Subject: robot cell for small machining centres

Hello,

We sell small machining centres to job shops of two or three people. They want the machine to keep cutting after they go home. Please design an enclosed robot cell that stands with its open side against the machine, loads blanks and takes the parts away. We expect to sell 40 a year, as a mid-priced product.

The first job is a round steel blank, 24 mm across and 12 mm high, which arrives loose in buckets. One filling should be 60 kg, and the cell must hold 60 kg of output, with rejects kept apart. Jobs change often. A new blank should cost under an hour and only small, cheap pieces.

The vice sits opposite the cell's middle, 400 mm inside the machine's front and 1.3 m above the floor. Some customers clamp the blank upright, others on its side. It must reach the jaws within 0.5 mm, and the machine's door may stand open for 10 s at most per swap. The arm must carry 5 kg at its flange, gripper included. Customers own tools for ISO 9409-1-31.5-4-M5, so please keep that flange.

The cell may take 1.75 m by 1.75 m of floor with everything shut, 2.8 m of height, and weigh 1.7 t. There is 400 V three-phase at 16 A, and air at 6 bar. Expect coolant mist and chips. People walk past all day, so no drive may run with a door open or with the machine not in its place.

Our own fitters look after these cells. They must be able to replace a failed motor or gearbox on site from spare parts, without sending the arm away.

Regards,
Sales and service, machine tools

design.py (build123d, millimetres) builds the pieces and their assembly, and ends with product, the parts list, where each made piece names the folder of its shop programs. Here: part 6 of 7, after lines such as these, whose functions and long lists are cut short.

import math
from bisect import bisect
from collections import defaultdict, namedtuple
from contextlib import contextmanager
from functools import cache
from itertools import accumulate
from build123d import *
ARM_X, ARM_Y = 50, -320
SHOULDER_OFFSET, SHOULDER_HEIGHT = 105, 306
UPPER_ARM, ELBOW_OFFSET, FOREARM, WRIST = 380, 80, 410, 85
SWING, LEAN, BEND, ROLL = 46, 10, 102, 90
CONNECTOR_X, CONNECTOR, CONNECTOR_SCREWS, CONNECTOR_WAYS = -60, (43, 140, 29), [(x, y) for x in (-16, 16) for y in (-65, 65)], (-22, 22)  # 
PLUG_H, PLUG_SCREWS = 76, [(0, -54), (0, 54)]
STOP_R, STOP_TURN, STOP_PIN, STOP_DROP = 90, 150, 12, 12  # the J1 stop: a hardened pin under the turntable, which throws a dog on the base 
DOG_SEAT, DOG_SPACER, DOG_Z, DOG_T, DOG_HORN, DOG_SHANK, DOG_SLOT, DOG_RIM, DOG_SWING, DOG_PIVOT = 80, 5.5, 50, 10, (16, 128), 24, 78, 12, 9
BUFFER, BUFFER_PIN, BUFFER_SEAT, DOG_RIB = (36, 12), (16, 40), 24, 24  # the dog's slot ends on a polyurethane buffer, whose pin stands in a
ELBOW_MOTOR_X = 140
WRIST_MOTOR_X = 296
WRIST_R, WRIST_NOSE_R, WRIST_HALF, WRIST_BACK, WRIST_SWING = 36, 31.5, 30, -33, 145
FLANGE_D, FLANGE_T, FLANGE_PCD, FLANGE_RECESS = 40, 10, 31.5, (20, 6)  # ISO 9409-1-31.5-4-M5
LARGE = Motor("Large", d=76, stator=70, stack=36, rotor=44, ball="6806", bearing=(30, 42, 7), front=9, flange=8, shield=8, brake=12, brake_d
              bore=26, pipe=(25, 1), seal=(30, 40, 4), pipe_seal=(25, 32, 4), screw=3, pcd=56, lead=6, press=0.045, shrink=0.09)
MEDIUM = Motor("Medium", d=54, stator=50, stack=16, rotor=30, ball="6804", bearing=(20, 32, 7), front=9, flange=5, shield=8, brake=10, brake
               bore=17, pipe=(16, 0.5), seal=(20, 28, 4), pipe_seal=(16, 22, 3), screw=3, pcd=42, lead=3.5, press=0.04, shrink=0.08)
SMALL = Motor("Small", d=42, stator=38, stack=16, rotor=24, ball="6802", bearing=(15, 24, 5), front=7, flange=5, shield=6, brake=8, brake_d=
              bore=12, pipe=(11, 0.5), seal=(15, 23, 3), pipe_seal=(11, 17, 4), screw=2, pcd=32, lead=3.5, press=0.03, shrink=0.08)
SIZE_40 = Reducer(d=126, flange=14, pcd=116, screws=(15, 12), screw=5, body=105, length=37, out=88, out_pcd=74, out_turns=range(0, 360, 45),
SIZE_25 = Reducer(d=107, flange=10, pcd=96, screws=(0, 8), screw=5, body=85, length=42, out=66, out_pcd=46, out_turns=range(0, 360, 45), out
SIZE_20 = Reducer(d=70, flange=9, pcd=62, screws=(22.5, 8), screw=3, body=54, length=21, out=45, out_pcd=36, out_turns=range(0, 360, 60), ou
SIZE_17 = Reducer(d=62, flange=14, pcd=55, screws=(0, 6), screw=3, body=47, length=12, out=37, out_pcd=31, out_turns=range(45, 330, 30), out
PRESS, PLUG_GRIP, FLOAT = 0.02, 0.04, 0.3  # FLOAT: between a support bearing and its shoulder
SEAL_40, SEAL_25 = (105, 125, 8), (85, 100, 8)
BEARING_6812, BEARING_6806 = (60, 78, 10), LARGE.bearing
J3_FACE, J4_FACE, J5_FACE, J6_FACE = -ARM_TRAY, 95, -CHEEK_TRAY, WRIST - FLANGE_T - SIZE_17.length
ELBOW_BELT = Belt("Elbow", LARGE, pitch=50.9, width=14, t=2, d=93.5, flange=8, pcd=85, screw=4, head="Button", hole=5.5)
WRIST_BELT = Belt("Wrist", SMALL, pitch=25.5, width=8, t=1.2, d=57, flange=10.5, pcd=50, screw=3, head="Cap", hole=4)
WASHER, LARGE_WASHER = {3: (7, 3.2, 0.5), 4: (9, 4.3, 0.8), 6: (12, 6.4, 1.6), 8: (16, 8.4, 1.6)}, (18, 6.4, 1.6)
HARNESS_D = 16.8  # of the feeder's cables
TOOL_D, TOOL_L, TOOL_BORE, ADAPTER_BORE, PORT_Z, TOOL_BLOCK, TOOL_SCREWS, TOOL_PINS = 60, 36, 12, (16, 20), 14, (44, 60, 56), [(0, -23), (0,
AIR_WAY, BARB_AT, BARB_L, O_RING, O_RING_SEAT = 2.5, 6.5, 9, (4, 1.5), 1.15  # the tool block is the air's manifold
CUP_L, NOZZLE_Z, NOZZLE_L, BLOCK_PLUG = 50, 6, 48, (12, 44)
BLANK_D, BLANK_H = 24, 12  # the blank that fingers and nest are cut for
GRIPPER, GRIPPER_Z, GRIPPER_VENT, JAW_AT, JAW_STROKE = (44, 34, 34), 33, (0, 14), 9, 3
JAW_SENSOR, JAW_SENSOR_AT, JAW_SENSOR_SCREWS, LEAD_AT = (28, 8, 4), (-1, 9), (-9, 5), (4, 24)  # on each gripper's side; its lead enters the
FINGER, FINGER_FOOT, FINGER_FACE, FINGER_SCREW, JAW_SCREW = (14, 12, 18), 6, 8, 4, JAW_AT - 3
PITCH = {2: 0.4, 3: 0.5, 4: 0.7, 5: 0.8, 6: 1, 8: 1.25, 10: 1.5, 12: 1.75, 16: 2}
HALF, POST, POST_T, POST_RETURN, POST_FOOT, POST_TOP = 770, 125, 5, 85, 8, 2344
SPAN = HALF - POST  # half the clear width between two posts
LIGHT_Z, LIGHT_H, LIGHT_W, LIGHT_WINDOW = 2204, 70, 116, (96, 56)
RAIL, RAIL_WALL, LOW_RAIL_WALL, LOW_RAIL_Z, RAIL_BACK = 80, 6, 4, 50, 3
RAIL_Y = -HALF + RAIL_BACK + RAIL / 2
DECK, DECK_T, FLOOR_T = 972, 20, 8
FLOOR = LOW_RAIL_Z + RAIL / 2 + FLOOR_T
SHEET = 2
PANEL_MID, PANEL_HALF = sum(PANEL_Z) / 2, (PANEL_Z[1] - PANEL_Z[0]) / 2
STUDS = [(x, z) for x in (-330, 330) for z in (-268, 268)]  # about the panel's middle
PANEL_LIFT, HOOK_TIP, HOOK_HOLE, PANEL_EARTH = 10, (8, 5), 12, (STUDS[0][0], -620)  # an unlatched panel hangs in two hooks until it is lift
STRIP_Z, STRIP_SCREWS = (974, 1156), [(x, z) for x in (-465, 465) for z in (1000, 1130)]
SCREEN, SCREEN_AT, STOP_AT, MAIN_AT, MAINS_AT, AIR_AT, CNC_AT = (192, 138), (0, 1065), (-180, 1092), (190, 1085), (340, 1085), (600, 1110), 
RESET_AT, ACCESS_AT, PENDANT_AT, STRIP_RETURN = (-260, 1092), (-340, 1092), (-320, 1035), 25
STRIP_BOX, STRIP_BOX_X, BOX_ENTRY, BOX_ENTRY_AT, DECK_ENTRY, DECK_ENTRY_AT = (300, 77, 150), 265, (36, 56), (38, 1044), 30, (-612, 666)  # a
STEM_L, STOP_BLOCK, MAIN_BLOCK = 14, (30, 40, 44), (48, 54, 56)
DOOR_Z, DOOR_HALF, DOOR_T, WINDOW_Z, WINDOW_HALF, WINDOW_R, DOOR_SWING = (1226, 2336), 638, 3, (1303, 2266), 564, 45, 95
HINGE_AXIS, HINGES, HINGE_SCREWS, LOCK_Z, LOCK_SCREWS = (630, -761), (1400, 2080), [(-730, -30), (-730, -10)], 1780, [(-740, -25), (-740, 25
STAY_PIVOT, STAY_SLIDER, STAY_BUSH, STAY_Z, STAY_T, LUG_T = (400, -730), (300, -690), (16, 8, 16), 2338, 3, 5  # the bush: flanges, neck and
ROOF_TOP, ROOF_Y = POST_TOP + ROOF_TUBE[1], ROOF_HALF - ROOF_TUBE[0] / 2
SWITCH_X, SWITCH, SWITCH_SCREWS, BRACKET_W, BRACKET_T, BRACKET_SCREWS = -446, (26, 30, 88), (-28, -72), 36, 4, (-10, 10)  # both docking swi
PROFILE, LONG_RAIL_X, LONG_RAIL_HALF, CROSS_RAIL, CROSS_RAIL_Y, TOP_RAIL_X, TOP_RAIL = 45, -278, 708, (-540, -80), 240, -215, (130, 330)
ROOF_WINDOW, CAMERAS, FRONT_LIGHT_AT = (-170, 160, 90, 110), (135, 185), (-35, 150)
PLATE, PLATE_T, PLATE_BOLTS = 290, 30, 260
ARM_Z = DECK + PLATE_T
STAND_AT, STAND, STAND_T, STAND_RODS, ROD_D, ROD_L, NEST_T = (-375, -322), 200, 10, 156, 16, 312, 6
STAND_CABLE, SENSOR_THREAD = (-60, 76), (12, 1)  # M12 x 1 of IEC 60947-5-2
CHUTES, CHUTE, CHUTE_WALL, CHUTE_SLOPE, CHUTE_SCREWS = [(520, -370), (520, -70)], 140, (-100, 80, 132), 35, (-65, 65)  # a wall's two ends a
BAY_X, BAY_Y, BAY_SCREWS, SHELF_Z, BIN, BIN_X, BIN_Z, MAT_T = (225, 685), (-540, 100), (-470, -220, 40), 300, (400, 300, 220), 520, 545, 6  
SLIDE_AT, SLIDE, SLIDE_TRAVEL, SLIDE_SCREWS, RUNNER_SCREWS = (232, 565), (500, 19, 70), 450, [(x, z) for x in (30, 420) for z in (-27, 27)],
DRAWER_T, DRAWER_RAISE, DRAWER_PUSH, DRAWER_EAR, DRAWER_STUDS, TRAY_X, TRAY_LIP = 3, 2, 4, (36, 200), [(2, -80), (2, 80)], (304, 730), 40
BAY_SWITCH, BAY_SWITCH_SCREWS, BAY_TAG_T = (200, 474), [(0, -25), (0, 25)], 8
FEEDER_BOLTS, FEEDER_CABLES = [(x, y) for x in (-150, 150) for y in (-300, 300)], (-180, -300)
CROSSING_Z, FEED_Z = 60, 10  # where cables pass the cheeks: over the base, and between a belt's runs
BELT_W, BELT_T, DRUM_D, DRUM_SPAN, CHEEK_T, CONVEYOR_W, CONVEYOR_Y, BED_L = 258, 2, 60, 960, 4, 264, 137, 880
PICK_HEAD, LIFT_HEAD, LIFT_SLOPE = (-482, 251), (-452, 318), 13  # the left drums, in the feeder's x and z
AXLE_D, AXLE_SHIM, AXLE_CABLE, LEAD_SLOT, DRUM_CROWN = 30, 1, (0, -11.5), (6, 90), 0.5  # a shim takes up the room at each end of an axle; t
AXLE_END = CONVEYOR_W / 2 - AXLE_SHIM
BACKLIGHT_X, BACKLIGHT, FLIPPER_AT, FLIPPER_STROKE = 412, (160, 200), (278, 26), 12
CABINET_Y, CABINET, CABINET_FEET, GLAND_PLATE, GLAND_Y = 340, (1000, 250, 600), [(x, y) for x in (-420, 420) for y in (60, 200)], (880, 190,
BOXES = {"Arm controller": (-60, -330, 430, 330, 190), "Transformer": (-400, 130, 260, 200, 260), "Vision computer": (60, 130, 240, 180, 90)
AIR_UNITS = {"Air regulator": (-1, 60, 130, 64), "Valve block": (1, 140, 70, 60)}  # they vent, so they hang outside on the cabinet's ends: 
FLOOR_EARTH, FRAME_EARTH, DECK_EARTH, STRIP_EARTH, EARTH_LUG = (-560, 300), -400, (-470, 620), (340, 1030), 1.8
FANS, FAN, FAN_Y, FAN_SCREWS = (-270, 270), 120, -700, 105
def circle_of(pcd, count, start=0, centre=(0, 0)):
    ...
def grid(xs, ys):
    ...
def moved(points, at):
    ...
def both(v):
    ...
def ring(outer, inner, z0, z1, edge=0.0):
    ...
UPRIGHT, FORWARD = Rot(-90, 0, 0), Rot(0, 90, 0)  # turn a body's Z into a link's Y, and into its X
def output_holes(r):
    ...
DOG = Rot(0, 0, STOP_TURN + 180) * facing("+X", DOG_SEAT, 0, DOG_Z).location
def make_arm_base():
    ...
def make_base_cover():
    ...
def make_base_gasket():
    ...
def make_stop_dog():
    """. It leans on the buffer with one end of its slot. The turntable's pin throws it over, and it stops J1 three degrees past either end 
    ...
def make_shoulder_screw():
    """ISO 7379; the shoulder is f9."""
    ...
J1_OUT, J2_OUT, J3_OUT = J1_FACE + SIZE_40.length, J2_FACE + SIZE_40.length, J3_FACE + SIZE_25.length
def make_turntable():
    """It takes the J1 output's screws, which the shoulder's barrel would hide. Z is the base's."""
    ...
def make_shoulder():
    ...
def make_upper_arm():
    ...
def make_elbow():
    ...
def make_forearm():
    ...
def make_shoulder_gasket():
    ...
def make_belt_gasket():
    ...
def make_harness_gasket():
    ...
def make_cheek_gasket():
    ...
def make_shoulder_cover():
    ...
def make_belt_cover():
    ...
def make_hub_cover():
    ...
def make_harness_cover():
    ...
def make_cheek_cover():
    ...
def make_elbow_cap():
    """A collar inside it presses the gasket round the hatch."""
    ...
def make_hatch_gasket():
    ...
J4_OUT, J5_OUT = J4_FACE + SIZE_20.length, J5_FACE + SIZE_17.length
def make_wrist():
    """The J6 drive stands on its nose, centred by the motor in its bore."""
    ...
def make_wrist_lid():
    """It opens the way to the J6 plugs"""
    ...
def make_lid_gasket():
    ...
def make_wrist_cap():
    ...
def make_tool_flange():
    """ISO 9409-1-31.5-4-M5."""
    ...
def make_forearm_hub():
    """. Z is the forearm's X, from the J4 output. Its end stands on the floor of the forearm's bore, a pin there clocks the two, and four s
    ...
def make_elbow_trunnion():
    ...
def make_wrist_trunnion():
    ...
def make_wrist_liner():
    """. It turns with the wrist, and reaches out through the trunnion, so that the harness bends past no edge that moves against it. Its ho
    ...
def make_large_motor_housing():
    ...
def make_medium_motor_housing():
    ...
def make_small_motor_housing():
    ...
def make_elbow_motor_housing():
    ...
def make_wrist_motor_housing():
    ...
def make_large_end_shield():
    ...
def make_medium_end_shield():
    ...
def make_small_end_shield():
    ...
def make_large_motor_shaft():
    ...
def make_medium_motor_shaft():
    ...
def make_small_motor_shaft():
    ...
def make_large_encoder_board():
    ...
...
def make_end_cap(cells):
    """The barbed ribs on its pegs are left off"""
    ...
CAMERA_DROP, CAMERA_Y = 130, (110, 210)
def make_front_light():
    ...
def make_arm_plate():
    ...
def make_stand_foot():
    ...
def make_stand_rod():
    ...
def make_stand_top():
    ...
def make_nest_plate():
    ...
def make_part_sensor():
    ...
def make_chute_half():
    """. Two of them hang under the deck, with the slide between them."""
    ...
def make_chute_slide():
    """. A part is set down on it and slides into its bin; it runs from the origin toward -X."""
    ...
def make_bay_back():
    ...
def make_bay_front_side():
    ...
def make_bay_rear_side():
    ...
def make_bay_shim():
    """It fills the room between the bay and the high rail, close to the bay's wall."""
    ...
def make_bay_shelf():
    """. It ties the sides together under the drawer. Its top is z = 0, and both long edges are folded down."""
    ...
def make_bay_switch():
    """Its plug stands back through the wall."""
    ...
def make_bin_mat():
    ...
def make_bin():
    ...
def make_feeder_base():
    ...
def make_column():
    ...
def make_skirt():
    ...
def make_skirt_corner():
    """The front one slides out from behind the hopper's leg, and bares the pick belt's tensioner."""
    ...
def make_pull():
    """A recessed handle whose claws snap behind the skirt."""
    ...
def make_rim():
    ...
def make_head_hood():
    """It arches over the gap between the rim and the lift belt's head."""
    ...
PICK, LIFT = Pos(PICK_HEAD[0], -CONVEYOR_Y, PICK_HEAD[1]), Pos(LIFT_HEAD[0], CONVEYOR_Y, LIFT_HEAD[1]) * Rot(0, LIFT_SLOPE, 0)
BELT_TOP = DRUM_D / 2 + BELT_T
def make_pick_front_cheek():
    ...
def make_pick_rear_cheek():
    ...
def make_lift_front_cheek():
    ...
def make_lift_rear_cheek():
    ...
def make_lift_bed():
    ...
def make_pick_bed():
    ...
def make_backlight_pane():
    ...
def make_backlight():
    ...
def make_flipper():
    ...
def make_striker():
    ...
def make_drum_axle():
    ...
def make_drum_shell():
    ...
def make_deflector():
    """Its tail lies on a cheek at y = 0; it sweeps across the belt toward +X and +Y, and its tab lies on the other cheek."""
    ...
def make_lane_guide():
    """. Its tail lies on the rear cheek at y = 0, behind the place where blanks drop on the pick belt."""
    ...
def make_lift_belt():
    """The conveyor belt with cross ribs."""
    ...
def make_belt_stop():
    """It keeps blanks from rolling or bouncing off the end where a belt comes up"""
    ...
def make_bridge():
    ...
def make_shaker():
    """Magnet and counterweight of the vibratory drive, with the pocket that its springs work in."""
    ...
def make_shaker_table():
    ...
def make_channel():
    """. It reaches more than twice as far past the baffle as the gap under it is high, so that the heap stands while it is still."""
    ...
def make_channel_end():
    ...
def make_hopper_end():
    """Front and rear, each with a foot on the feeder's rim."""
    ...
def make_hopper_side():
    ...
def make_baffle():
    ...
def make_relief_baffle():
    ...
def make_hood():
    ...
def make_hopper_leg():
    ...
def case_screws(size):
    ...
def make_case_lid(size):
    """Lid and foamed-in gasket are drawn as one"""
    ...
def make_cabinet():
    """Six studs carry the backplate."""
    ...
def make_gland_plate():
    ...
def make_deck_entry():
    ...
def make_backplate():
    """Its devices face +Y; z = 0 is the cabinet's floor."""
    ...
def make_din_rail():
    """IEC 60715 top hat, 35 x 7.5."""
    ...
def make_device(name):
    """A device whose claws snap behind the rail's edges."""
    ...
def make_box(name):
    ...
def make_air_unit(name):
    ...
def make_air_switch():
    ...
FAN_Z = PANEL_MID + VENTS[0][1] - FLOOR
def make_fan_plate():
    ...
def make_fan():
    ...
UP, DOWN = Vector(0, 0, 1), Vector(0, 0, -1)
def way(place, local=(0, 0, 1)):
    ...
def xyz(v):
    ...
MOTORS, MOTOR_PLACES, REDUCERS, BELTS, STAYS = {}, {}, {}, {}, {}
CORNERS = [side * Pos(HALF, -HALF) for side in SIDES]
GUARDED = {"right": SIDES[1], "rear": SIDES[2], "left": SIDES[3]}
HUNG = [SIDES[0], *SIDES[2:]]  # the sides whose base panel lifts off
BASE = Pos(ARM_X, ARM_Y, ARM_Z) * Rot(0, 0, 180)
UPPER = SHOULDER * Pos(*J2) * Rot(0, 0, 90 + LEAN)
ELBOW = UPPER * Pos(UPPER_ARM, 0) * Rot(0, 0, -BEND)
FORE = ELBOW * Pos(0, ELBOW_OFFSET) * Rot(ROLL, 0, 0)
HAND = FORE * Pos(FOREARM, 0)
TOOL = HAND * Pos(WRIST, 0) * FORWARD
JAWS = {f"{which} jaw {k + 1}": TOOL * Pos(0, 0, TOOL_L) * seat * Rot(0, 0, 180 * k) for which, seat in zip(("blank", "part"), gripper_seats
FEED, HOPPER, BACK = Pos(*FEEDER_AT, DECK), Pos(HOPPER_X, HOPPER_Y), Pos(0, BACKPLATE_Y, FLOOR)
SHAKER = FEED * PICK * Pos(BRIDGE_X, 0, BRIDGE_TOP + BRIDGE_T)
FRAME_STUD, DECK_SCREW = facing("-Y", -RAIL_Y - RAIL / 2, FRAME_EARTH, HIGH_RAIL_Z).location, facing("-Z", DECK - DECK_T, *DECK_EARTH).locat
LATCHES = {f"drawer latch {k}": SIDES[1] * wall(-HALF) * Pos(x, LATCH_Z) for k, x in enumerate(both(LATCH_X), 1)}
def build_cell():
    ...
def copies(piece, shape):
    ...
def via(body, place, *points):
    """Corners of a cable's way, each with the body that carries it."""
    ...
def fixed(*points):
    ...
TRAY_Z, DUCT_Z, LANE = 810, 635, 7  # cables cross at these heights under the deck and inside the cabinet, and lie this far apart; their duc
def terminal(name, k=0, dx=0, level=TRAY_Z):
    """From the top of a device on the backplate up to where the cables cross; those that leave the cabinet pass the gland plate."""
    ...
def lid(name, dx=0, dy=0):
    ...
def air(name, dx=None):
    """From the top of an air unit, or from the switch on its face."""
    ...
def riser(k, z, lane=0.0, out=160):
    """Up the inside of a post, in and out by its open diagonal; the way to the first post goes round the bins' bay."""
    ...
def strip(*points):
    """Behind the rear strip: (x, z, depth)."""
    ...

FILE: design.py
@cache
def cell_runs():
    """Diameter, corners and finish of each cable and tube outside the arm."""
    (main_x, main_z), (deck_x, deck_y) = MAIN_AT, DECK_ENTRY_AT
    down = lambda dy, z, depth: fixed((deck_x, deck_y + dy, TRAY_Z), (deck_x, deck_y + dy, z)) + strip((-deck_x - 70, z, depth))
    ends = [(8, strip((*MAINS_AT, STEM_L), (*MAINS_AT, 44), (main_x + MAIN_BLOCK[0] / 2, main_z, 44))),
            (8, terminal("Breaker") + down(4, 1030, 44) + strip((main_x, 1030, 44), (main_x, main_z - MAIN_BLOCK[1] / 2, 44)))]
    inside = [(8, ("Breaker", 0, 16), ("Transformer breaker", 0, -10)), (8, ("Drive breaker", 0, 12), ("Contactor", 0, -10)), (8, ("Contactor", 0, 10), ("Contactor", 1, -10)),
              (5, ("Breaker", 0, -16), ("Supply breaker", 0, -12)), (5, ("Supply breaker", 0, 12), ("Power supply", 0, -15)),
              (5, ("Power supply", 0, 15), ("Terminal row", 0, 135)), (5, ("Power supply", 0, 25), ("Terminal row", 0, 143)),
              (4, ("Terminal row", 0, -20), ("Contactor", 0, -18)), (4, ("Contactor", 0, 18), ("Contactor", 1, -18)), (4, ("Contactor", 1, 18), ("Terminal row", 0, -30)),
              (8, ("Terminal row", 0, 60), ("PLC", 0, 45)), (6, ("Terminal row", 0, 6 * LANE), ("PLC", 0, -21)), (5, ("Network switch", 0, -12), ("PLC", 0, 56)),
              *((4, ("Safety relay", 0, dx), ("Contactor", k, 0)) for k, dx in enumerate((-8, 0))), *((4, ("PLC", 0, -42 + LANE * k), ("Feeder driver", k, -4)) for k in range(3)),
              *((4, ("Terminal row", 0, 120 - LANE * k), end) for k, end in enumerate((("Safety relay", 0, 8), ("PLC", 0, -56), ("Network switch", 0, -18), *(("Feeder driver", k, -12) for k in range(3)))))]
    ends += [(d, terminal(*start, DUCT_Z) + terminal(*end, DUCT_Z)[::-1]) for d, start, end in inside]
    outside = [(8, terminal("Transformer breaker", 0, 10), lid("Transformer", -60)), (8, terminal("Drive breaker", 0, -12), lid("Transformer", 60)), (8, terminal("Contactor", 1, 10), lid("Arm controller", -160)),
               (5, terminal("Terminal row", 0, 50), lid("Arm controller", -130)), (5, terminal("Safety relay", 0, 8), lid("Arm controller", -100)), (4, terminal("Terminal row", 0, 75), lid("Vision computer", -60)),
               (5, terminal("Network switch", 0, -16), lid("Vision computer", 60)), (5, terminal("Network switch", 0, -8), lid("Arm controller", -40)),
               (4, terminal("Terminal row", 0, -40), air("Air regulator", 0)), (4, terminal("PLC", 0, -49), air("Valve block", 60)),
               (4, terminal("PLC", 0, -42), air("Air regulator")), (4, terminal("PLC", 0, -35), air("Valve block"))]
    ends += [(d, start + end[::-1]) for d, start, end in outside]
    x, y, _, _, h = BOXES["Arm controller"]
    plug, under = (ARM_X - CONNECTOR_X, ARM_Y), ARM_Z - PLATE_T - CONNECTOR[2] - PLUG_H
    ends.append((20, fixed((plug[0], plug[1] - 20, FLOOR + h), (plug[0], plug[1] - 20, under))))
    fan_top = FLOOR + FAN_Z + FAN / 2
    ends += [(4, terminal("Terminal row", 0, -90 - LANE * k) + fixed((x, FAN_Y + 20, TRAY_Z), (x, FAN_Y + 20, fan_top))) for k, x in enumerate(FANS)]
    inlet, stud = (MAINS_AT[0], MAINS_AT[1] - 8), [(*STRIP_EARTH, 28), (*STRIP_EARTH, SHEET + 12)]
    earths = [strip((*inlet, STEM_L), (*inlet, 28), *stud), terminal("Terminal row", 0, -133) + down(-6, STRIP_EARTH[1], 28) + strip(*stud),
              terminal("Terminal row", 0, -140) + fixed((*FLOOR_EARTH, TRAY_Z), (*FLOOR_EARTH, FLOOR + EARTH_LUG + 2.5)),
              terminal("Terminal row", 0, -126) + fixed((*DECK_EARTH, TRAY_Z)) + via("frame", DECK_SCREW, (0, 0, EARTH_LUG + 2.5)),
              terminal("Terminal row", 0, -119) + fixed((FRAME_EARTH, -RAIL_Y - RAIL, TRAY_Z)) + via("frame", FRAME_STUD, (0, 0, RAIL / 2), (0, 0, 12)),
              terminal("Terminal row", 0, -112) + lid("Transformer", 0, 60)[::-1]]
    (x, y), z = PANEL_EARTH, PANEL_MID + STUDS[0][1]
    earths += [via("frame", side, (x, SHEET + 12 - HALF, z), (x, 60 - HALF, z), (x, 60 - HALF, z + 220), (x, y, z + 220), (x, y, FLOOR + EARTH_LUG + 2.5)) for side in HUNG]
    for k, corner in enumerate(CORNERS):
        ends.append((4, terminal("PLC", 0, -14 + LANE * k) + riser(k, LIGHT_Z, 1.5)[:-1] + via("frame", corner, (-48, 12, LIGHT_Z))))
    for k, side in enumerate(GUARDED.values()):
        ends.append((4, terminal("Terminal row", 0, LANE * k) + riser(k, LOCK_Z - 80, 0.6) + via("frame", side, (12 - SPAN, -744, LOCK_Z - 80), (12 - SPAN, -744, LOCK_Z - 36))))
    ends.append((4, terminal("Terminal row", 0, 4 * LANE) + fixed(*[(x, BAY_SWITCH[0], z) for x, z in ((BAY_X[1] - 60, TRAY_Z), (BAY_X[1] - 60, BAY_SWITCH[1]), (BAY_X[1] - 14, BAY_SWITCH[1]))])))
    x, y, z = SWITCH_X - SWITCH[0] / 2, SWITCH_Y - SWITCH[1] / 2, POST_TOP - 20
    ends.append((4, terminal("Terminal row", 0, -LANE) + riser(3, z) + fixed((x - 30, 80 - ROOF_Y, z), (x - 30, y, z), (x, y, z))))
    ends.append((4, terminal("Terminal row", 0, 3 * LANE) + riser(0, LOCK_Z, -0.6)[:-1] + fixed(*[(SPAN + out, LOCK_SCREWS[0][0], LOCK_Z) for out in (30, 0)])))
    to_post = lambda lane, z, depth: riser(1, z, lane, 100) + strip((-600, z, 100), (-500, z, depth))
    for start, (x, z), lane, depth in ((terminal("Safety relay"), STOP_AT, -0.5, 26), (terminal("Safety relay", 0, -8), RESET_AT, -1.2, 33), (terminal("PLC", 0, 42), ACCESS_AT, -1.9, 40)):
        ends.append((4, start + to_post(lane, z - 34, depth) + strip((x, z - 34, depth), (x, z - STOP_BLOCK[1] / 2, depth))))
    for start, (x, z), lane, depth in ((lid("Arm controller", -70) + fixed((0, 300, TRAY_Z)), PENDANT_AT, 1.5, 34), (terminal("Terminal row", 0, 5 * LANE), CNC_AT, 0.6, 44)):
        ends.append((6, start + to_post(lane, z, depth) + strip((x, z, depth), (x, z, STEM_L))))
    (x, z), over = SCREEN_AT, STRIP_Z[1] - 9
    ends.append((5, terminal("Network switch") + to_post(0, over, 55) + strip((x, over, 55), (x, z, 55), (x, z, 32))))
    eaves, up = POST_TOP - 30, ROOF_WINDOW[0] + ROOF_WINDOW[2] / 2 - 6
    tops = [(terminal("Network switch", 0, 8 + 8 * k), y, TOP_RAIL_X + PROFILE / 2 + 38, ROOF_TOP + 3 * PROFILE - CAMERA_DROP + 36) for k, y in enumerate(CAMERAS)]
    for k, (start, y, x, z) in enumerate([*tops, (terminal("PLC", 0, 14), ROOF_WINDOW[1], FRONT_LIGHT_AT[0] - 55, ROOF_TOP + 16)]):
        ends.append((5, start + riser(2, eaves - LANE * k, -1.6) + fixed((up, y, eaves - LANE * k), (up, y, z), (x, y, z))))
    (x, y), top = moved([STAND_CABLE], STAND_AT)[0], DECK + 2 * STAND_T + ROD_L - 24
    ends.append((4, terminal("PLC", 0, 21) + fixed((x, y, TRAY_Z), (x, y, top - 30), (*STAND_AT, top - 30), (*STAND_AT, top))))
    side, rear = CONVEYOR_W / 2, CONVEYOR_Y + CONVEYOR_W / 2 + 20
    feeds = [(terminal("Feeder driver", 0, 12), via("frame", FEED * PICK, (240, -side - 16, -140), *[(AXLE_CABLE[0], y, AXLE_CABLE[1]) for y in (-side - 18, -AXLE_END)])),
             (terminal("Feeder driver", 1, 12), via("frame", FEED, (FEEDER_CABLES[0], rear, CROSSING_Z)) + via("frame", FEED * LIFT, *[(AXLE_CABLE[0], y, AXLE_CABLE[1]) for y in (side + 20, AXLE_END)])),
             (terminal("Feeder driver", 2, 12), via("frame", SHAKER, (0, -side - 18, -60), (0, -side - 18, 22), (0, -75, 22))),
             (terminal("PLC", 0, 28), via("frame", FEED * PICK, (FLIPPER_AT[0], -side - 20, FEED_Z), (FLIPPER_AT[0], FLIPPER_AT[1] - 44, FEED_Z))),
             (terminal("PLC", 0, 35), via("frame", FEED * PICK, (BACKLIGHT_X, -side - 20, FEED_Z), (BACKLIGHT_X, -BACKLIGHT[1] / 2 - 10, FEED_Z)))]
    for (start, end), (x, y) in zip(feeds, circle_of(HARNESS_D - 4, len(feeds), 0, FEEDER_CABLES)):
        ends.append((4, start + via("frame", FEED, (x, y, TRAY_Z - DECK), (x, y, CROSSING_Z)) + end))
    tubes = [(8, air("Air regulator", -18) + riser(2, AIR_AT[1], 0, 100) + strip((*AIR_AT, 100), (*AIR_AT, STEM_L))),
             (8, air("Air regulator", 18) + air("Valve block", -60)[::-1])]
    tubes += [(4, air("Valve block", 20 * k - 30) + fixed((p[0], 300, TRAY_Z), (*p, TRAY_Z), (*p, under))) for k, p in enumerate(moved(grid((-12, -4, 4, 12), [25]), plug))]
    return [(*run, "black rubber") for run in ends] + [(4, run, "green plastic") for run in earths] + [(*run, "blue plastic") for run in tubes]


# ---------------------------------------------------------------- for the product's description
STEEL, SHEET_STEEL, STAINLESS, SHAFT_STEEL, ALUMINIUM = "mild steel S235", "steel DC01", "stainless steel 304", "alloy steel 42CrMo4", "aluminium 6061-T6"
BLACK, DARK, ORANGE, GREY, WHITE = "#26272a paint", "#38393b paint", "#e8520e paint", "#b9b9b9 paint", "#e9eae2 paint"
CASTING = "aluminium A356"  # solution treated and aged to T6 before it is machined; that step isn't listed
PIPE_STEEL = "stainless steel 420"
STANDARDS = {"Cap": "ISO4762", "Button": "ISO7380", "Countersunk": "ISO10642"}


def made(piece, material, finish):
    return {"folder": piece.lower().replace(" ", "_"), "material": material, "finish": finish}


def bought(name, finish, material=None, grams=None, threads=None, **more):
    return {k: v for k, v in dict(bought=name, finish=finish, material=material, grams=grams, threads=threads, **more).items() if v}


def threads(male, d, points, start, end, axis="Z", pitch=None):
    at = lambda p, s, k="XYZ".index(axis): [*p[:k], s, *p[k:]]
    return [{"male": male, "d": d, "pitch": pitch or PITCH[d], "from": at(p, start), "to": at(p, end)} for p in points]


def panel_thread(male, d, length):
    return threads(male, d, [(0, 0)], 0, -length if male else length, pitch=1.5)


def case_threads(size):
    return threads(False, 4, case_screws(size), size[1], size[1] - 9, "Y")


def air_port(name):
    return threads(False, 10, [(0, 0)], AIR_UNITS[name][3], AIR_UNITS[name][3] - 10, pitch=1)


def output_threads(r):
    return threads(False, r.out_screw, output_holes(r), r.length, r.length - r.depth)


GRIPPER_THREADS = threads(False, 5, [GRIPPER_VENT], -GRIPPER[1] / 2, 6 - GRIPPER[1] / 2, "Y") + threads(False, 3, moved(grid(JAW_SENSOR_SCREWS, [0]), JAW_SENSOR_AT), GRIPPER[1] / 2, GRIPPER[1] / 2 - 5, "Y")
AXLE_THREADS = [t for end in both(AXLE_END) for t in threads(False, 8, [(0, 0)], end, end - math.copysign(16, end))]


def joint(name, on, moves, place, travel=None, kind="hinge", axis=(0, 0, 1), **more):
    return {"name": name, "type": kind, "on": on, "moves": moves, "at": xyz(place.position), "axis": xyz(way(place, axis)), **({"range": travel} if travel else {}), **more}


# An axis: its links, its place, its range from the pose as drawn, its ratio, rated and peak N m, degrees a second.
AXES = {"J1": ("frame", "shoulder", BASE * Pos(0, 0, J1_OUT), [-180 - SWING, 180 - SWING], 80, 112, 290, 300),
        "J2": ("shoulder", "upper arm", UPPER * Pos(0, 0, J2_OUT), [-135 - LEAN, 80 - LEAN], 100, 140, 360, 240),
        "J3": ("upper arm", "elbow", ELBOW, [BEND - 172, BEND + 118], 100, 67, 157, 300),
        "J4": ("elbow", "forearm", FORE * Pos(J4_OUT, 0) * FORWARD, [-360 - ROLL, 360 - ROLL], 80, 10, 30, 460),
        "J5": ("forearm", "wrist", HAND, [-WRIST_SWING, WRIST_SWING], 80, 10, 30, 460),
        "J6": ("wrist", "flange", TOOL * Pos(0, 0, -FLANGE_T), [-360, 360], 50, 7, 18, 740)}
LANES = {"pick": PICK, "lift": LIFT}


def all_joints():
    joints = [joint(axis, *row[:4]) for axis, row in AXES.items()]
    joints += [joint(f"{axis} rotor", body, f"{axis} rotor", place * Rot(180 * (f"{axis} input" in REDUCERS), 0, 0)) for axis, (_, place, body) in MOTOR_PLACES.items()]
    joints += [joint(f"{axis} input", AXES[axis][0], f"{axis} input", AXES[axis][2] * Pos(0, 0, face)) for axis, face in (("J3", J3_FACE), ("J5", J5_FACE))]
    joints += [joint(jaw, "flange", jaw, place * Pos(JAW_AT, 0, GRIPPER[2]), [0, JAW_STROKE], "slide", (1, 0, 0)) for jaw, place in JAWS.items()]
    joints += [joint(f"{lane} {drum}", "frame", f"{lane} {drum}", FEED * place * Pos(x, 0), axis=(0, 1, 0)) for lane, place in LANES.items() for drum, x in (("drum", 0), ("idler", DRUM_SPAN))]
    joints += [joint("flipper", "frame", "flipper", FEED * PICK * Pos(*FLIPPER_AT), [0, FLIPPER_STROKE], "slide"), joint("channel", "frame", "channel", SHAKER * Pos(0, 0, 30), [-0.5, 0.5], "slide", (0, 1, 0))]
    joints.append(joint("stop dog", "frame", "stop dog", BASE * DOG * Pos(0, 0, DOG_SPACER + DOG_T / 2), [-2 * DOG_SWING, 0]))
    joints.append(joint("drawer", "frame", "drawer", Pos(SLIDE_AT[0], BAY_Y[0], SLIDE_AT[1]), [-DRAWER_PUSH, SLIDE_TRAVEL], "slide", (1, 0, 0), holds_by=["Slide runner-1", "Slide rail-1"]))
    joints += [joint(name, "drawer", name, place, holds_by=[f"Latch stud-{k}", f"Latch barrel-{k}"]) for k, (name, place) in enumerate(LATCHES.items(), 1)]
    # Shut, a door is locked by its switch's magnet, which pushes it ajar on release
    for name, side in GUARDED.items():
        arm, *friction = STAYS[name]
        joints += [joint(f"{name} door", "frame", f"{name} door", side * Pos(*HINGE_AXIS, HINGES[0]), [0, DOOR_SWING], holds_by=friction), joint(f"{name} stay", f"{name} door", f"{name} stay", arm)]
    return joints


def stay_loops():
    return [{"between": [f"{name} stay", "frame"], "type": "slot", "at": xyz((side * Pos(*STAY_SLIDER, STAY_Z)).position), "axis": xyz(UP), "along": xyz(way(STAYS[name][0], (1, 0, 0)))} for name, side in GUARDED.items()]


def all_couples():
    couples = [{"follows": rotor, "drive": rotor[:2], "ratio": -AXES[rotor[:2]][4], "between": [wave, output], "unit": True} for rotor, (_, output, wave) in REDUCERS.items()]
    couples += [{"follows": f"{axis} rotor", "drive": f"{axis} input", "between": list(BELTS[axis][:2]), "belt": BELTS[axis][2]} for axis in ("J3", "J5")]
    return couples + [{"follows": f"{lane} idler", "drive": f"{lane} drum", "between": list(BELTS[lane][1::-1]), "belt": BELTS[lane][2]} for lane in LANES]


def all_drives():
    drives = [{"joint": axis, "by": MOTORS[axis], "rated": rated, "peak": peak, "speed": speed, "brake": True} for axis, (*_, rated, peak, speed) in AXES.items()]
    small = [*((jaw, 60, 60, 100) for jaw in JAWS), *((f"{lane} drum", 3, 6, 480) for lane in LANES), ("flipper", 60, 90, 1000), ("channel", 300, 450, 160)]
    return drives + [{"joint": name, "by": MOTORS[name], "rated": rated, "peak": peak, "speed": speed} for name, rated, peak, speed in small]


def all_stops():
    stops = [{"joint": "stop dog", "at": end, "between": ["Stop dog-1", "Stop buffer-1"]} for end in (-2 * DOG_SWING, 0)]
    stops += [{"joint": "drawer", "at": end, "between": ["Slide runner-1", "Slide rail-1"]} for end in (-DRAWER_PUSH, SLIDE_TRAVEL)]
    for k, name in enumerate(GUARDED, 1):
        stops += [{"joint": f"{name} door", "at": 0, "between": [f"Door target-{k}", f"Door switch-{k}"]}, {"joint": f"{name} door", "at": DOOR_SWING, "between": list(STAYS[name][1:])}]
    return stops

def reach_to(x, y, z, gripper=None):
    """The axes' angles that put the suction cup there, or the tips of that gripper's fingers, pointing down."""
    if gripper:
        out, down, dip, turn = WRIST + TOOL_L + GRIPPER_Z, TOOL_BLOCK[0] / 2 + GRIPPER[2] + 4 + FINGER[2], 0, 90 if gripper == "part" else -90
    else:
        out, down, dip, turn = 0, WRIST + TOOL_L + TOOL_BLOCK[2] + CUP_L, 90, 0
    r, h = math.hypot(x - ARM_X, y - ARM_Y) - out - SHOULDER_OFFSET, z + down - ARM_Z - SHOULDER_HEIGHT
    span, fore = math.hypot(r, h), math.hypot(FOREARM, ELBOW_OFFSET)
    corner = lambda a, b, c: math.degrees(math.acos((a * a + b * b - c * c) / (2 * a * b)))
    upper = math.degrees(math.atan2(h, r)) + corner(UPPER_ARM, span, fore)
    bend = 180 - corner(UPPER_ARM, fore, span) + math.degrees(math.atan2(ELBOW_OFFSET, FOREARM))
    swing = math.degrees(math.atan2(ARM_Y - y, ARM_X - x))
    return {axis: round(angle, 1) for axis, angle in zip(AXES, (swing - SWING, upper - 90 - LEAN, BEND - bend, -ROLL, bend - upper - dip, turn))}


def work_cycle():
    """The cup takes a blank from the belt to the nest, and a gripper takes it on to the vice; the other one brings the finished part to its chute."""
    pick, belt, nest = tuple((FEED * PICK * Pos(BACKLIGHT_X, 0)).position)[:2], DECK + PICK_HEAD[1] + BELT_TOP, DECK + 2 * STAND_T + ROD_L
    gate, vice, grip = (ARM_X, 30 - HALF), (ARM_X, -HALF - 380), nest + NEST_T + 1
    jaws = lambda which, opening: {jaw: opening for jaw in JAWS if jaw.startswith(which)}
    moves = [(0.7, {**reach_to(*pick, belt + 170), "pick drum": 300, "lift drum": -300, "flipper": FLIPPER_STROKE, "channel": 0.5}), (0.3, {**reach_to(*pick, belt + BLANK_H), "flipper": 0, "channel": 0}),
             (0.3, reach_to(*pick, belt + 170)), (0.4, reach_to(*STAND_AT, nest + 110)), (0.25, reach_to(*STAND_AT, nest + BLANK_H)), (0.25, reach_to(*STAND_AT, nest + 110)),
             (0.4, {**reach_to(*STAND_AT, grip + 110, "blank"), **jaws("blank", JAW_STROKE)}), (0.25, reach_to(*STAND_AT, grip, "blank")), (0.1, jaws("blank", 1)), (0.25, reach_to(*STAND_AT, grip + 110, "blank")),
             (0.45, {**reach_to(*gate, grip + 110, "part"), **jaws("part", JAW_STROKE)}), (0.5, reach_to(*vice, grip, "part")), (0.1, jaws("part", 1)), (0.15, reach_to(*vice, grip + 60, "part")),
             (0.3, reach_to(*vice, grip + 60, "blank")), (0.15, reach_to(*vice, grip, "blank")), (0.1, jaws("blank", JAW_STROKE)), (0.15, reach_to(*vice, grip + 60, "blank")),
             (0.45, reach_to(*gate, grip + 60, "part")), (0.45, reach_to(*CHUTES[0], DECK + 150, "part")), (0.25, reach_to(*CHUTES[0], DECK, "part")), (0.1, jaws("part", JAW_STROKE)),
             (0.25, reach_to(*CHUTES[0], DECK + 150, "part")), (0.5, reach_to(*gate, grip + 110, "part")), (0.5, dict.fromkeys([*AXES, *JAWS], 0))]
    return [{"move": move, "seconds": seconds} for seconds, move in moves]


def air_flows():
    """From a barb through the tool block to the cup's lip and to the nozzle's tip; the valves stand under the deck."""
    front = TOOL * Pos(0, 0, TOOL_L)
    ways = ((barbs()[0][0], Pos(0, 0, TOOL_BLOCK[2] + CUP_L - 2)), (barbs()[3][0], NOZZLE * Pos(0, 0, NOZZLE_L - 2)))
    return [{"of": "air", "bar": 6, "in": xyz((front * Pos(*barb, 2 - BARB_L)).position), "out": xyz((front * mouth).position), "bore": 1.5} for barb, mouth in ways]


if __name__ == "__main__":
    build_cell()
    assembly = Compound(children=[
        *copies("Post", make_post()),  # Post
        *copies("Foot plate", make_foot_plate()),  # Foot plate
        *copies("Post cap", make_post_cap()),  # Post cap
        *copies("Low rail", make_low_rail()),  # Low rail
        *copies("High rail", make_high_rail()),  # High rail
        *copies("Bay rail", make_bay_rail()),  # Bay rail
        *copies("Cross beam", make_cross_beam()),  # Cross beam
        *copies("Latch keeper", make_latch_keeper()),  # Latch keeper
        *copies("Panel hook", make_panel_hook()),  # Panel hook
        *copies("Levelling foot", make_levelling_foot()),  # Levelling foot
        *copies("Nut M16", make_nut(16, 24, 14.8)),  # Nut M16
        *copies("Floor", make_floor()),  # Floor
        *copies("Countersunk screw M6x16", make_screw("Countersunk", 6, 16)),  # Countersunk screw M6x16
        *copies("Arm controller", make_box("Arm controller")),  # Arm controller
        *copies("Cap screw M6x10", make_screw("Cap", 6, 10)),  # Cap screw M6x10
        *copies("Transformer", make_box("Transformer")),  # Transformer
        *copies("Vision computer", make_box("Vision computer")),  # Vision computer
        *copies("Cabinet", make_cabinet()),  # Cabinet
        *copies("Gland plate", make_gland_plate()),  # Gland plate
        *copies("Pressure switch", make_air_switch()),  # Pressure switch
        *copies("Vacuum switch", make_air_switch()),  # Vacuum switch
        *copies("Cabinet lid", make_case_lid(CABINET)),  # Cabinet lid
        *copies("Backplate", make_backplate()),  # Backplate
        *copies("Mounting rail", make_din_rail()),  # Mounting rail
        *copies("Button screw M4x10", make_screw("Button", 4, 10)),  # Button screw M4x10
        *copies("Breaker", make_device("Breaker")),  # Breaker
        *copies("Contactor", make_device("Contactor")),  # Contactor
        *copies("Power supply", make_device("Power supply")),  # Power supply
        *copies("Safety relay", make_device("Safety relay")),  # Safety relay
        *copies("PLC", make_device("PLC")),  # PLC
        *copies("Network switch", make_device("Network switch")),  # Network switch
        *copies("Terminal row", make_device("Terminal row")),  # Terminal row
        *copies("Feeder driver", make_device("Feeder driver")),  # Feeder driver
        *copies("Transformer breaker", make_device("Transformer breaker")),  # Transformer breaker
        *copies("Supply breaker", make_device("Supply breaker")),  # Supply breaker
        *copies("Drive breaker", make_device("Drive breaker")),  # Drive breaker
        *copies("Air regulator", make_air_unit("Air regulator")),  # Air regulator
        *copies("Cap screw M4x14", make_screw("Cap", 4, 14)),  # Cap screw M4x14
        *copies("Valve block", make_air_unit("Valve block")),  # Valve block
        *copies("Lock nut M4", make_nut(4, 7, 5)),  # Lock nut M4
        *copies("Fan plate", make_fan_plate()),  # Fan plate
        *copies("Button screw M6x8", make_screw("Button", 6, 8)),  # Button screw M6x8
        *copies("Fan", make_fan()),  # Fan
        *copies("Toothed washer M5", ring(10, 5.3, 0, EARTH_LUG)),  # Toothed washer M5
        *copies("Button screw M5x8", make_screw("Button", 5, 8)),  # Button screw M5x8
        *copies("Bay back", make_bay_back()),  # Bay back
        *copies("Bay front side", make_bay_front_side()),  # Bay front side
        *copies("Bay rear side", make_bay_rear_side()),  # Bay rear side
        *copies("Bay shelf", make_bay_shelf()),  # Bay shelf
        *copies("Bay shim", make_bay_shim()),  # Bay shim
        *copies("Bay switch", make_bay_switch()),  # Bay switch
        *copies("Bin", make_bin()),  # Bin
        *copies("Bin mat", make_bin_mat()),  # Bin mat
        *copies("Deck", make_deck()),  # Deck
        *copies("Deck entry", make_deck_entry()),  # Deck entry
        *copies("Chute half", make_chute_half()),  # Chute half
        *copies("Chute slide", make_chute_slide()),  # Chute slide
        *copies("Cap screw M5x10", make_screw("Cap", 5, 10)),  # Cap screw M5x10
        *copies("Countersunk screw M6x30", make_screw("Countersunk", 6, 30)),  # Countersunk screw M6x30
        *copies("Edge strip", make_edge_strip()),  # Edge strip
        *copies("Large washer M6", make_washer(LARGE_WASHER)),  # Large washer M6
        *copies("Button screw M6x12", make_screw("Button", 6, 12)),  # Button screw M6x12
        *copies("Feeder base", make_feeder_base()),  # Feeder base
        *copies("Cable bush 30", make_bush(30, HARNESS_D, 7)),  # Cable bush 30
        *copies("Pick bed", make_pick_bed()),  # Pick bed
        *copies("Pick front cheek", make_pick_front_cheek()),  # Pick front cheek
        *copies("Pick rear cheek", make_pick_rear_cheek()),  # Pick rear cheek
        *copies("Belt stop", make_belt_stop()),  # Belt stop
        *copies("Bridge", make_bridge()),  # Bridge
        *copies("Cable bush 10", make_bush(10, 4, 7)),  # Cable bush 10
        *copies("Lane guide", make_lane_guide()),  # Lane guide
        *copies("Backlight", make_backlight()),  # Backlight
        *copies("Backlight pane", make_backlight_pane()),  # Backlight pane
        *copies("Countersunk screw M4x10", make_screw("Countersunk", 4, 10)),  # Countersunk screw M4x10
        *copies("Flipper", make_flipper()),  # Flipper
        *copies("Flipper striker", make_striker()),  # Flipper striker
        *copies("Drum motor axle", make_drum_axle()),  # Drum motor axle
        *copies("Drum motor shell", make_drum_shell()),  # Drum motor shell
        *copies("Axle shim", make_washer((14, 8.1, AXLE_SHIM))),  # Axle shim
        *copies("Button screw M8x16", make_screw("Button", 8, 16)),  # Button screw M8x16
        *copies("Idler axle", make_drum_axle()),  # Idler axle
        *copies("Idler shell", make_drum_shell()),  # Idler shell
        *copies("Conveyor belt", belt_loop(DRUM_SPAN, DRUM_D, BELT_T, BELT_W)),  # Conveyor belt
        *copies("Deflector", make_deflector()),  # Deflector
        *copies("Button screw M4x8", make_screw("Button", 4, 8)),  # Button screw M4x8
        *copies("Lift bed", make_lift_bed()),  # Lift bed
        *copies("Lift front cheek", make_lift_front_cheek()),  # Lift front cheek
        *copies("Lift rear cheek", make_lift_rear_cheek()),  # Lift rear cheek
        *copies("Head hood", make_head_hood()),  # Head hood
        *copies("Lift belt", make_lift_belt()),  # Lift belt
        *copies("Countersunk screw M6x20", make_screw("Countersunk", 6, 20)),  # Countersunk screw M6x20
        *copies("Lock nut M6", make_nut(6, 10, 7)),  # Lock nut M6
        *copies("Column", make_column()),  # Column
        *copies("Skirt", make_skirt()),  # Skirt
        *copies("Skirt corner", make_skirt_corner()),  # Skirt corner
        *copies("Pull", make_pull()),  # Pull
        *copies("Cap screw M8x25", make_screw("Cap", 8, 25)),  # Cap screw M8x25
        *copies("Rim", make_rim()),  # Rim
        *copies("Cap screw M6x35", make_screw("Cap", 6, 35)),  # Cap screw M6x35
        *copies("Shaker", make_shaker()),  # Shaker
        *copies("Shaker table", make_shaker_table()),  # Shaker table
        *copies("Cap screw M6x16", make_screw("Cap", 6, 16)),  # Cap screw M6x16
        *copies("Channel", make_channel()),  # Channel
        *copies("Channel end", make_channel_end()),  # Channel end
        *copies("Button screw M5x10", make_screw("Button", 5, 10)),  # Button screw M5x10
        *copies("Hopper side", make_hopper_side()),  # Hopper side
        *copies("Baffle", make_baffle()),  # Baffle
        *copies("Relief baffle", make_relief_baffle()),  # Relief baffle
        *copies("Hopper end", make_hopper_end()),  # Hopper end
        *copies("Hood", make_hood()),  # Hood
        *copies("Hopper leg", make_hopper_leg()),  # Hopper leg
        *copies("Button screw M6x16", make_screw("Button", 6, 16)),  # Button screw M6x16
        *copies("Cap screw M8x20", make_screw("Cap", 8, 20)),  # Cap screw M8x20
        *copies("Stand foot", make_stand_foot()),  # Stand foot
        *copies("Stand rod", make_stand_rod()),  # Stand rod
        *copies("Countersunk screw M6x25", make_screw("Countersunk", 6, 25)),  # Countersunk screw M6x25
        *copies("Stand top", make_stand_top()),  # Stand top
        *copies("Nest plate", make_nest_plate()),  # Nest plate
        *copies("Part sensor", make_part_sensor()),  # Part sensor
        *copies("Arm plate", make_arm_plate()),  # Arm plate
        *copies("Pin 6x18", make_pin(6, 18)),  # Pin 6x18
        *copies("Base saddle", make_saddle("Base")),  # Base saddle
        *copies("Base connector", make_base_connector()),  # Base connector
        *copies("Cap screw M4x12", make_screw("Cap", 4, 12)),  # Cap screw M4x12
        *copies("Countersunk screw M12x45", make_screw("Countersunk", 12, 45)),  # Countersunk screw M12x45
        *copies("Trunk plug", make_trunk_plug()),  # Trunk plug
        *copies("Cap screw M5x20", make_screw("Cap", 5, 20)),  # Cap screw M5x20
        *copies("Arm base", make_arm_base()),  # Arm base
        *copies("Cap screw M8x30", make_screw("Cap", 8, 30)),  # Cap screw M8x30
        *copies("Air port", make_air_port()),  # Air port
        *copies("Signal sockets", make_signal_sockets()),  # Signal sockets
        *copies("Cap screw M4x16", make_screw("Cap", 4, 16)),  # Cap screw M4x16
        *copies("Base gasket", make_base_gasket()),  # Base gasket
        *copies("Base cover", make_base_cover()),  # Base cover
        *copies("Encoder battery", make_battery()),  # Encoder battery
        *copies("Large motor housing", make_large_motor_housing()),  # Large motor housing
        *copies("6806 outer ring", make_bearing(BEARING_6806, "outer")),  # 6806 outer ring
        *copies("6806 inner ring", make_bearing(BEARING_6806, "inner")),  # 6806 inner ring
        *copies("Large stator", make_stator(LARGE)),  # Large stator
        *copies("Large motor shaft", make_large_motor_shaft()),  # Large motor shaft
        *copies("Large rotor", make_rotor(LARGE)),  # Large rotor
        *copies("Large end shield", make_large_end_shield()),  # Large end shield
        *copies("Large lead sleeve", make_bush(LARGE.lead, LARGE.lead - 1, LARGE.shield)),  # Large lead sleeve
        *copies("Large brake", make_brake(LARGE)),  # Large brake
        *copies("Large brake disc", make_brake_disc(LARGE)),  # Large brake disc
        *copies("Large shaft seal", make_seal(LARGE.seal)),  # Large shaft seal
        *copies("Size 40 pipe seal", make_seal(LARGE.pipe_seal)),  # Size 40 pipe seal
        *copies("Size 40 ring", make_reducer_ring(SIZE_40)),  # Size 40 ring
        *copies("Size 40 output", make_reducer_output(SIZE_40)),  # Size 40 output
        *copies("Size 40 wave generator", make_wave_generator(SIZE_40)),  # Size 40 wave generator
        *copies("Slow size 40 pipe seal", make_seal(LARGE.pipe_seal)),  # Slow size 40 pipe seal
        *copies("Slow size 40 ring", make_reducer_ring(SIZE_40)),  # Slow size 40 ring
        *copies("Slow size 40 output", make_reducer_output(SIZE_40)),  # Slow size 40 output
        *copies("Slow size 40 wave generator", make_wave_generator(SIZE_40)),  # Slow size 40 wave generator
        *copies("Large encoder ring", make_encoder_ring(LARGE)),  # Large encoder ring
        *copies("Large spacer", make_spacer(LARGE)),  # Large spacer
        *copies("Large encoder board", make_large_encoder_board()),  # Large encoder board
        *copies("Cap screw M3x25", make_screw("Cap", 3, 25)),  # Cap screw M3x25
        *copies("Large centre pipe", make_large_centre_pipe()),  # Large centre pipe
        *copies("Cap screw M5x35", make_screw("Cap", 5, 35)),  # Cap screw M5x35
        *copies("Turntable", make_turntable()),  # Turntable
        *copies("Large seal", make_seal(SEAL_40)),  # Large seal
        *copies("Stop pin", make_pin(STOP_PIN + PRESS, 32)),  # Stop pin
        *copies("Washer M8", make_washer(WASHER[8])),  # Washer M8
        *copies("Shoulder", make_shoulder()),  # Shoulder
        *copies("Countersunk screw M8x20", make_screw("Countersunk", 8, 20)),  # Countersunk screw M8x20
        *copies("Buffer pin", make_pin(BUFFER_PIN[0] + PRESS, BUFFER_PIN[1])),  # Buffer pin
        *copies("Stop buffer", ring(BUFFER[0], BUFFER_PIN[0] - 0.6, 0, BUFFER[1], 0.5)),  # Stop buffer
        *copies("Dog spacer", ring(14, 10.2, 0, DOG_SPACER)),  # Dog spacer
        *copies("Stop dog", make_stop_dog()),  # Stop dog
        *copies("Shoulder screw", make_shoulder_screw()),  # Shoulder screw
        *copies("Shoulder gasket", make_shoulder_gasket()),  # Shoulder gasket
        *copies("Shoulder cover", make_shoulder_cover()),  # Shoulder cover
        *copies("Upper arm", make_upper_arm()),  # Upper arm
        *copies("Elbow", make_elbow()),  # Elbow
        *copies("Elbow seal", make_seal(SEAL_25)),  # Elbow seal
        *copies("6812 outer ring", make_bearing(BEARING_6812, "outer")),  # 6812 outer ring
        *copies("6812 inner ring", make_bearing(BEARING_6812, "inner")),  # 6812 inner ring
        *copies("Size 25 ring", make_reducer_ring(SIZE_25, belted=True)),  # Size 25 ring
        *copies("Size 25 output", make_reducer_output(SIZE_25, belted=True)),  # Size 25 output
        *copies("Size 25 wave generator", make_wave_generator(SIZE_25, ELBOW_BELT)),  # Size 25 wave generator
        *copies("Washer M6", make_washer(WASHER[6])),  # Washer M6
        *copies("Cap screw M6x20", make_screw("Cap", 6, 20)),  # Cap screw M6x20
        *copies("Elbow trunnion", make_elbow_trunnion()),  # Elbow trunnion
        *copies("Button screw M4x12", make_screw("Button", 4, 12)),  # Button screw M4x12
        *copies("Elbow motor housing", make_elbow_motor_housing()),  # Elbow motor housing
        *copies("Elbow motor pulley", make_pulley(ELBOW_BELT)),  # Elbow motor pulley
        *copies("Washer M4", make_washer(WASHER[4])),  # Washer M4
        *copies("Button screw M4x16", make_screw("Button", 4, 16)),  # Button screw M4x16
        *copies("Elbow gear pulley", make_plain_pulley(ELBOW_BELT)),  # Elbow gear pulley
        *copies("Elbow belt", make_timing_belt(ELBOW_BELT, UPPER_ARM - ELBOW_MOTOR_X)),  # Elbow belt
        *copies("Belt gasket", make_belt_gasket()),  # Belt gasket
        *copies("Belt cover", make_belt_cover()),  # Belt cover
        *copies("Upper arm saddle", make_saddle("Upper arm")),  # Upper arm saddle
        *copies("Harness gasket", make_harness_gasket()),  # Harness gasket
        *copies("Hub cover", make_hub_cover()),  # Hub cover
        *copies("Harness cover", make_harness_cover()),  # Harness cover
        *copies("Medium motor housing", make_medium_motor_housing()),  # Medium motor housing
        *copies("6804 outer ring", make_bearing(MEDIUM.bearing, "outer")),  # 6804 outer ring
        *copies("6804 inner ring", make_bearing(MEDIUM.bearing, "inner")),  # 6804 inner ring
        *copies("Medium stator", make_stator(MEDIUM)),  # Medium stator
        *copies("Medium motor shaft", make_medium_motor_shaft()),  # Medium motor shaft
        *copies("Medium rotor", make_rotor(MEDIUM)),  # Medium rotor
        *copies("Medium end shield", make_medium_end_shield()),  # Medium end shield
        *copies("Medium lead sleeve", make_bush(MEDIUM.lead, MEDIUM.lead - 1, MEDIUM.shield)),  # Medium lead sleeve
        *copies("Medium brake", make_brake(MEDIUM)),  # Medium brake
        *copies("Medium brake disc", make_brake_disc(MEDIUM)),  # Medium brake disc
        *copies("Medium shaft seal", make_seal(MEDIUM.seal)),  # Medium shaft seal
        *copies("Size 20 pipe seal", make_seal(MEDIUM.pipe_seal)),  # Size 20 pipe seal
        *copies("Size 20 ring", make_reducer_ring(SIZE_20)),  # Size 20 ring
        *copies("Size 20 output", make_reducer_output(SIZE_20)),  # Size 20 output
        *copies("Size 20 wave generator", make_wave_generator(SIZE_20)),  # Size 20 wave generator
        *copies("Medium encoder ring", make_encoder_ring(MEDIUM)),  # Medium encoder ring
        *copies("Medium spacer", make_spacer(MEDIUM)),  # Medium spacer
        *copies("Medium encoder board", make_medium_encoder_board()),  # Medium encoder board
        *copies("Medium centre pipe", make_medium_centre_pipe()),  # Medium centre pipe
        *copies("Hatch gasket", make_hatch_gasket()),  # Hatch gasket
        *copies("Elbow cap", make_elbow_cap()),  # Elbow cap
        *copies("Forearm hub", make_forearm_hub()),  # Forearm hub
        *copies("Pin 5x10", make_pin(5, 10)),  # Pin 5x10
        *copies("Forearm", make_forearm()),  # Forearm
        *copies("Button screw M5x16", make_screw("Button", 5, 16)),  # Button screw M5x16
        *copies("Wrist", make_wrist()),  # Wrist
        *copies("Belted size 17 ring", make_reducer_ring(SIZE_17, belted=True)),  # Belted size 17 ring
        *copies("Belted size 17 output", make_reducer_output(SIZE_17, belted=True)),  # Belted size 17 output
        *copies("Belted size 17 wave generator", make_wave_generator(SIZE_17, WRIST_BELT)),  # Belted size 17 wave generator
        *copies("Button screw M3x20", make_screw("Button", 3, 20)),  # Button screw M3x20
        *copies("Countersunk screw M3x10", make_screw("Countersunk", 3, 10)),  # Countersunk screw M3x10
        *copies("Wrist liner", make_wrist_liner()),  # Wrist liner
        *copies("Wrist trunnion", make_wrist_trunnion()),  # Wrist trunnion
        *copies("Button screw M3x8", make_screw("Button", 3, 8)),  # Button screw M3x8
        *copies("Wrist motor housing", make_wrist_motor_housing()),  # Wrist motor housing
        *copies("6802 outer ring", make_bearing(SMALL.bearing, "outer")),  # 6802 outer ring
        *copies("6802 inner ring", make_bearing(SMALL.bearing, "inner")),  # 6802 inner ring
        *copies("Small stator", make_stator(SMALL)),  # Small stator
        *copies("Small motor shaft", make_small_motor_shaft()),  # Small motor shaft
        *copies("Small rotor", make_rotor(SMALL)),  # Small rotor
        *copies("Small end shield", make_small_end_shield()),  # Small end shield
        *copies("Small lead sleeve", make_bush(SMALL.lead, SMALL.lead - 1, SMALL.shield)),  # Small lead sleeve
        *copies("Small brake", make_brake(SMALL)),  # Small brake
        *copies("Small brake disc", make_brake_disc(SMALL)),  # Small brake disc
        *copies("Wrist motor pulley", make_pulley(WRIST_BELT)),  # Wrist motor pulley
        *copies("Small encoder ring", make_encoder_ring(SMALL)),  # Small encoder ring
        *copies("Small spacer", make_spacer(SMALL)),  # Small spacer
        *copies("Small encoder board", make_small_encoder_board()),  # Small encoder board
        *copies("Cap screw M2x20", make_screw("Cap", 2, 20)),  # Cap screw M2x20
        *copies("Washer M3", make_washer(WASHER[3])),  # Washer M3
        *copies("Cap screw M3x16", make_screw("Cap", 3, 16)),  # Cap screw M3x16
        *copies("Wrist gear pulley", make_plain_pulley(WRIST_BELT)),  # Wrist gear pulley
        *copies("Wrist belt", make_timing_belt(WRIST_BELT, FOREARM - WRIST_MOTOR_X)),  # Wrist belt
        *copies("Forearm saddle", make_saddle("Forearm")),  # Forearm saddle
        *copies("Cheek gasket", make_cheek_gasket()),  # Cheek gasket
        *copies("Cheek cover", make_cheek_cover()),  # Cheek cover
        *copies("Cap screw M3x10", make_screw("Cap", 3, 10)),  # Cap screw M3x10
        *copies("Small motor housing", make_small_motor_housing()),  # Small motor housing
        *copies("Small shaft seal", make_seal(SMALL.seal)),  # Small shaft seal
        *copies("Fast size 17 pipe seal", make_seal(SMALL.pipe_seal)),  # Fast size 17 pipe seal
        *copies("Fast size 17 ring", make_reducer_ring(SIZE_17)),  # Fast size 17 ring
        *copies("Fast size 17 output", make_reducer_output(SIZE_17)),  # Fast size 17 output
        *copies("Fast size 17 wave generator", make_wave_generator(SIZE_17)),  # Fast size 17 wave generator
        *copies("Small centre pipe", make_small_centre_pipe()),  # Small centre pipe
        *copies("Wrist cap", make_wrist_cap()),  # Wrist cap
        *copies("Cap screw M3x30", make_screw("Cap", 3, 30)),  # Cap screw M3x30
        *copies("Lid gasket", make_lid_gasket()),  # Lid gasket
        *copies("Wrist lid", make_wrist_lid()),  # Wrist lid
        *copies("Tool flange", make_tool_flange()),  # Tool flange
        *copies("Cap screw M3x12", make_screw("Cap", 3, 12)),  # Cap screw M3x12
        *copies("Tool adapter", make_tool_adapter()),  # Tool adapter
        *copies("Cap screw M5x16", make_screw("Cap", 5, 16)),  # Cap screw M5x16
        *copies("Air fitting", make_air_fitting()),  # Air fitting
        *copies("Pin 4x10", make_pin(4, 10)),  # Pin 4x10
        *copies("Tool block", make_tool_block()),  # Tool block
        *copies("Barb", make_barb()),  # Barb
        *copies("Suction cup", make_suction_cup()),  # Suction cup
        *copies("Nozzle", make_nozzle()),  # Nozzle
        *copies("O-ring", make_o_ring()),  # O-ring
        *copies("Blank gripper", make_gripper()),  # Blank gripper
        *copies("Blank gripper jaw", make_jaw()),  # Blank gripper jaw
        *copies("Silencer", make_silencer()),  # Silencer
        *copies("Jaw sensor", make_jaw_sensor()),  # Jaw sensor
        *copies("Finger", make_finger()),  # Finger
        *copies("Part gripper", make_gripper()),  # Part gripper
        *copies("Part gripper jaw", make_jaw()),  # Part gripper jaw
        *copies("Port plug", make_port_plug()),  # Port plug
        *copies("Sill", make_sill()),  # Sill
        *copies("Side rail", make_side_rail()),  # Side rail
        *copies("End plate", make_end_plate()),  # End plate
        *copies("Strip tab", make_strip_tab()),  # Strip tab
        *copies("Sill shim", make_sill_shim()),  # Sill shim
        *copies("Cap screw M5x12", make_screw("Cap", 5, 12)),  # Cap screw M5x12
        *copies("Left guide", make_left_guide()),  # Left guide
        *copies("Rope lug", make_rope_lug()),  # Rope lug
        *copies("Sheave", make_sheave()),  # Sheave
        *copies("Button screw M5x30", make_screw("Button", 5, 30)),  # Button screw M5x30
        *copies("Right guide", make_right_guide()),  # Right guide
        *copies("Roof beam", make_roof_beam()),  # Roof beam
        *copies("Roof side", make_roof_side()),  # Roof side
        *copies("Roof sheet", make_roof_sheet()),  # Roof sheet
        *copies("Front light", make_front_light()),  # Front light
        *copies("Cap screw M8x16", make_screw("Cap", 8, 16)),  # Cap screw M8x16
        *copies("Switch bracket", make_switch_bracket()),  # Switch bracket
        *copies("Access switch", make_access_switch()),  # Access switch
        *copies("Dock switch", make_dock_switch()),  # Dock switch
        *copies("Long rail", make_long_rail()),  # Long rail
        *copies("Cap screw M5x40", make_screw("Cap", 5, 40)),  # Cap screw M5x40
        *copies("Wide end cap", make_end_cap(2)),  # Wide end cap
        *copies("Cross rail", make_cross_rail()),  # Cross rail
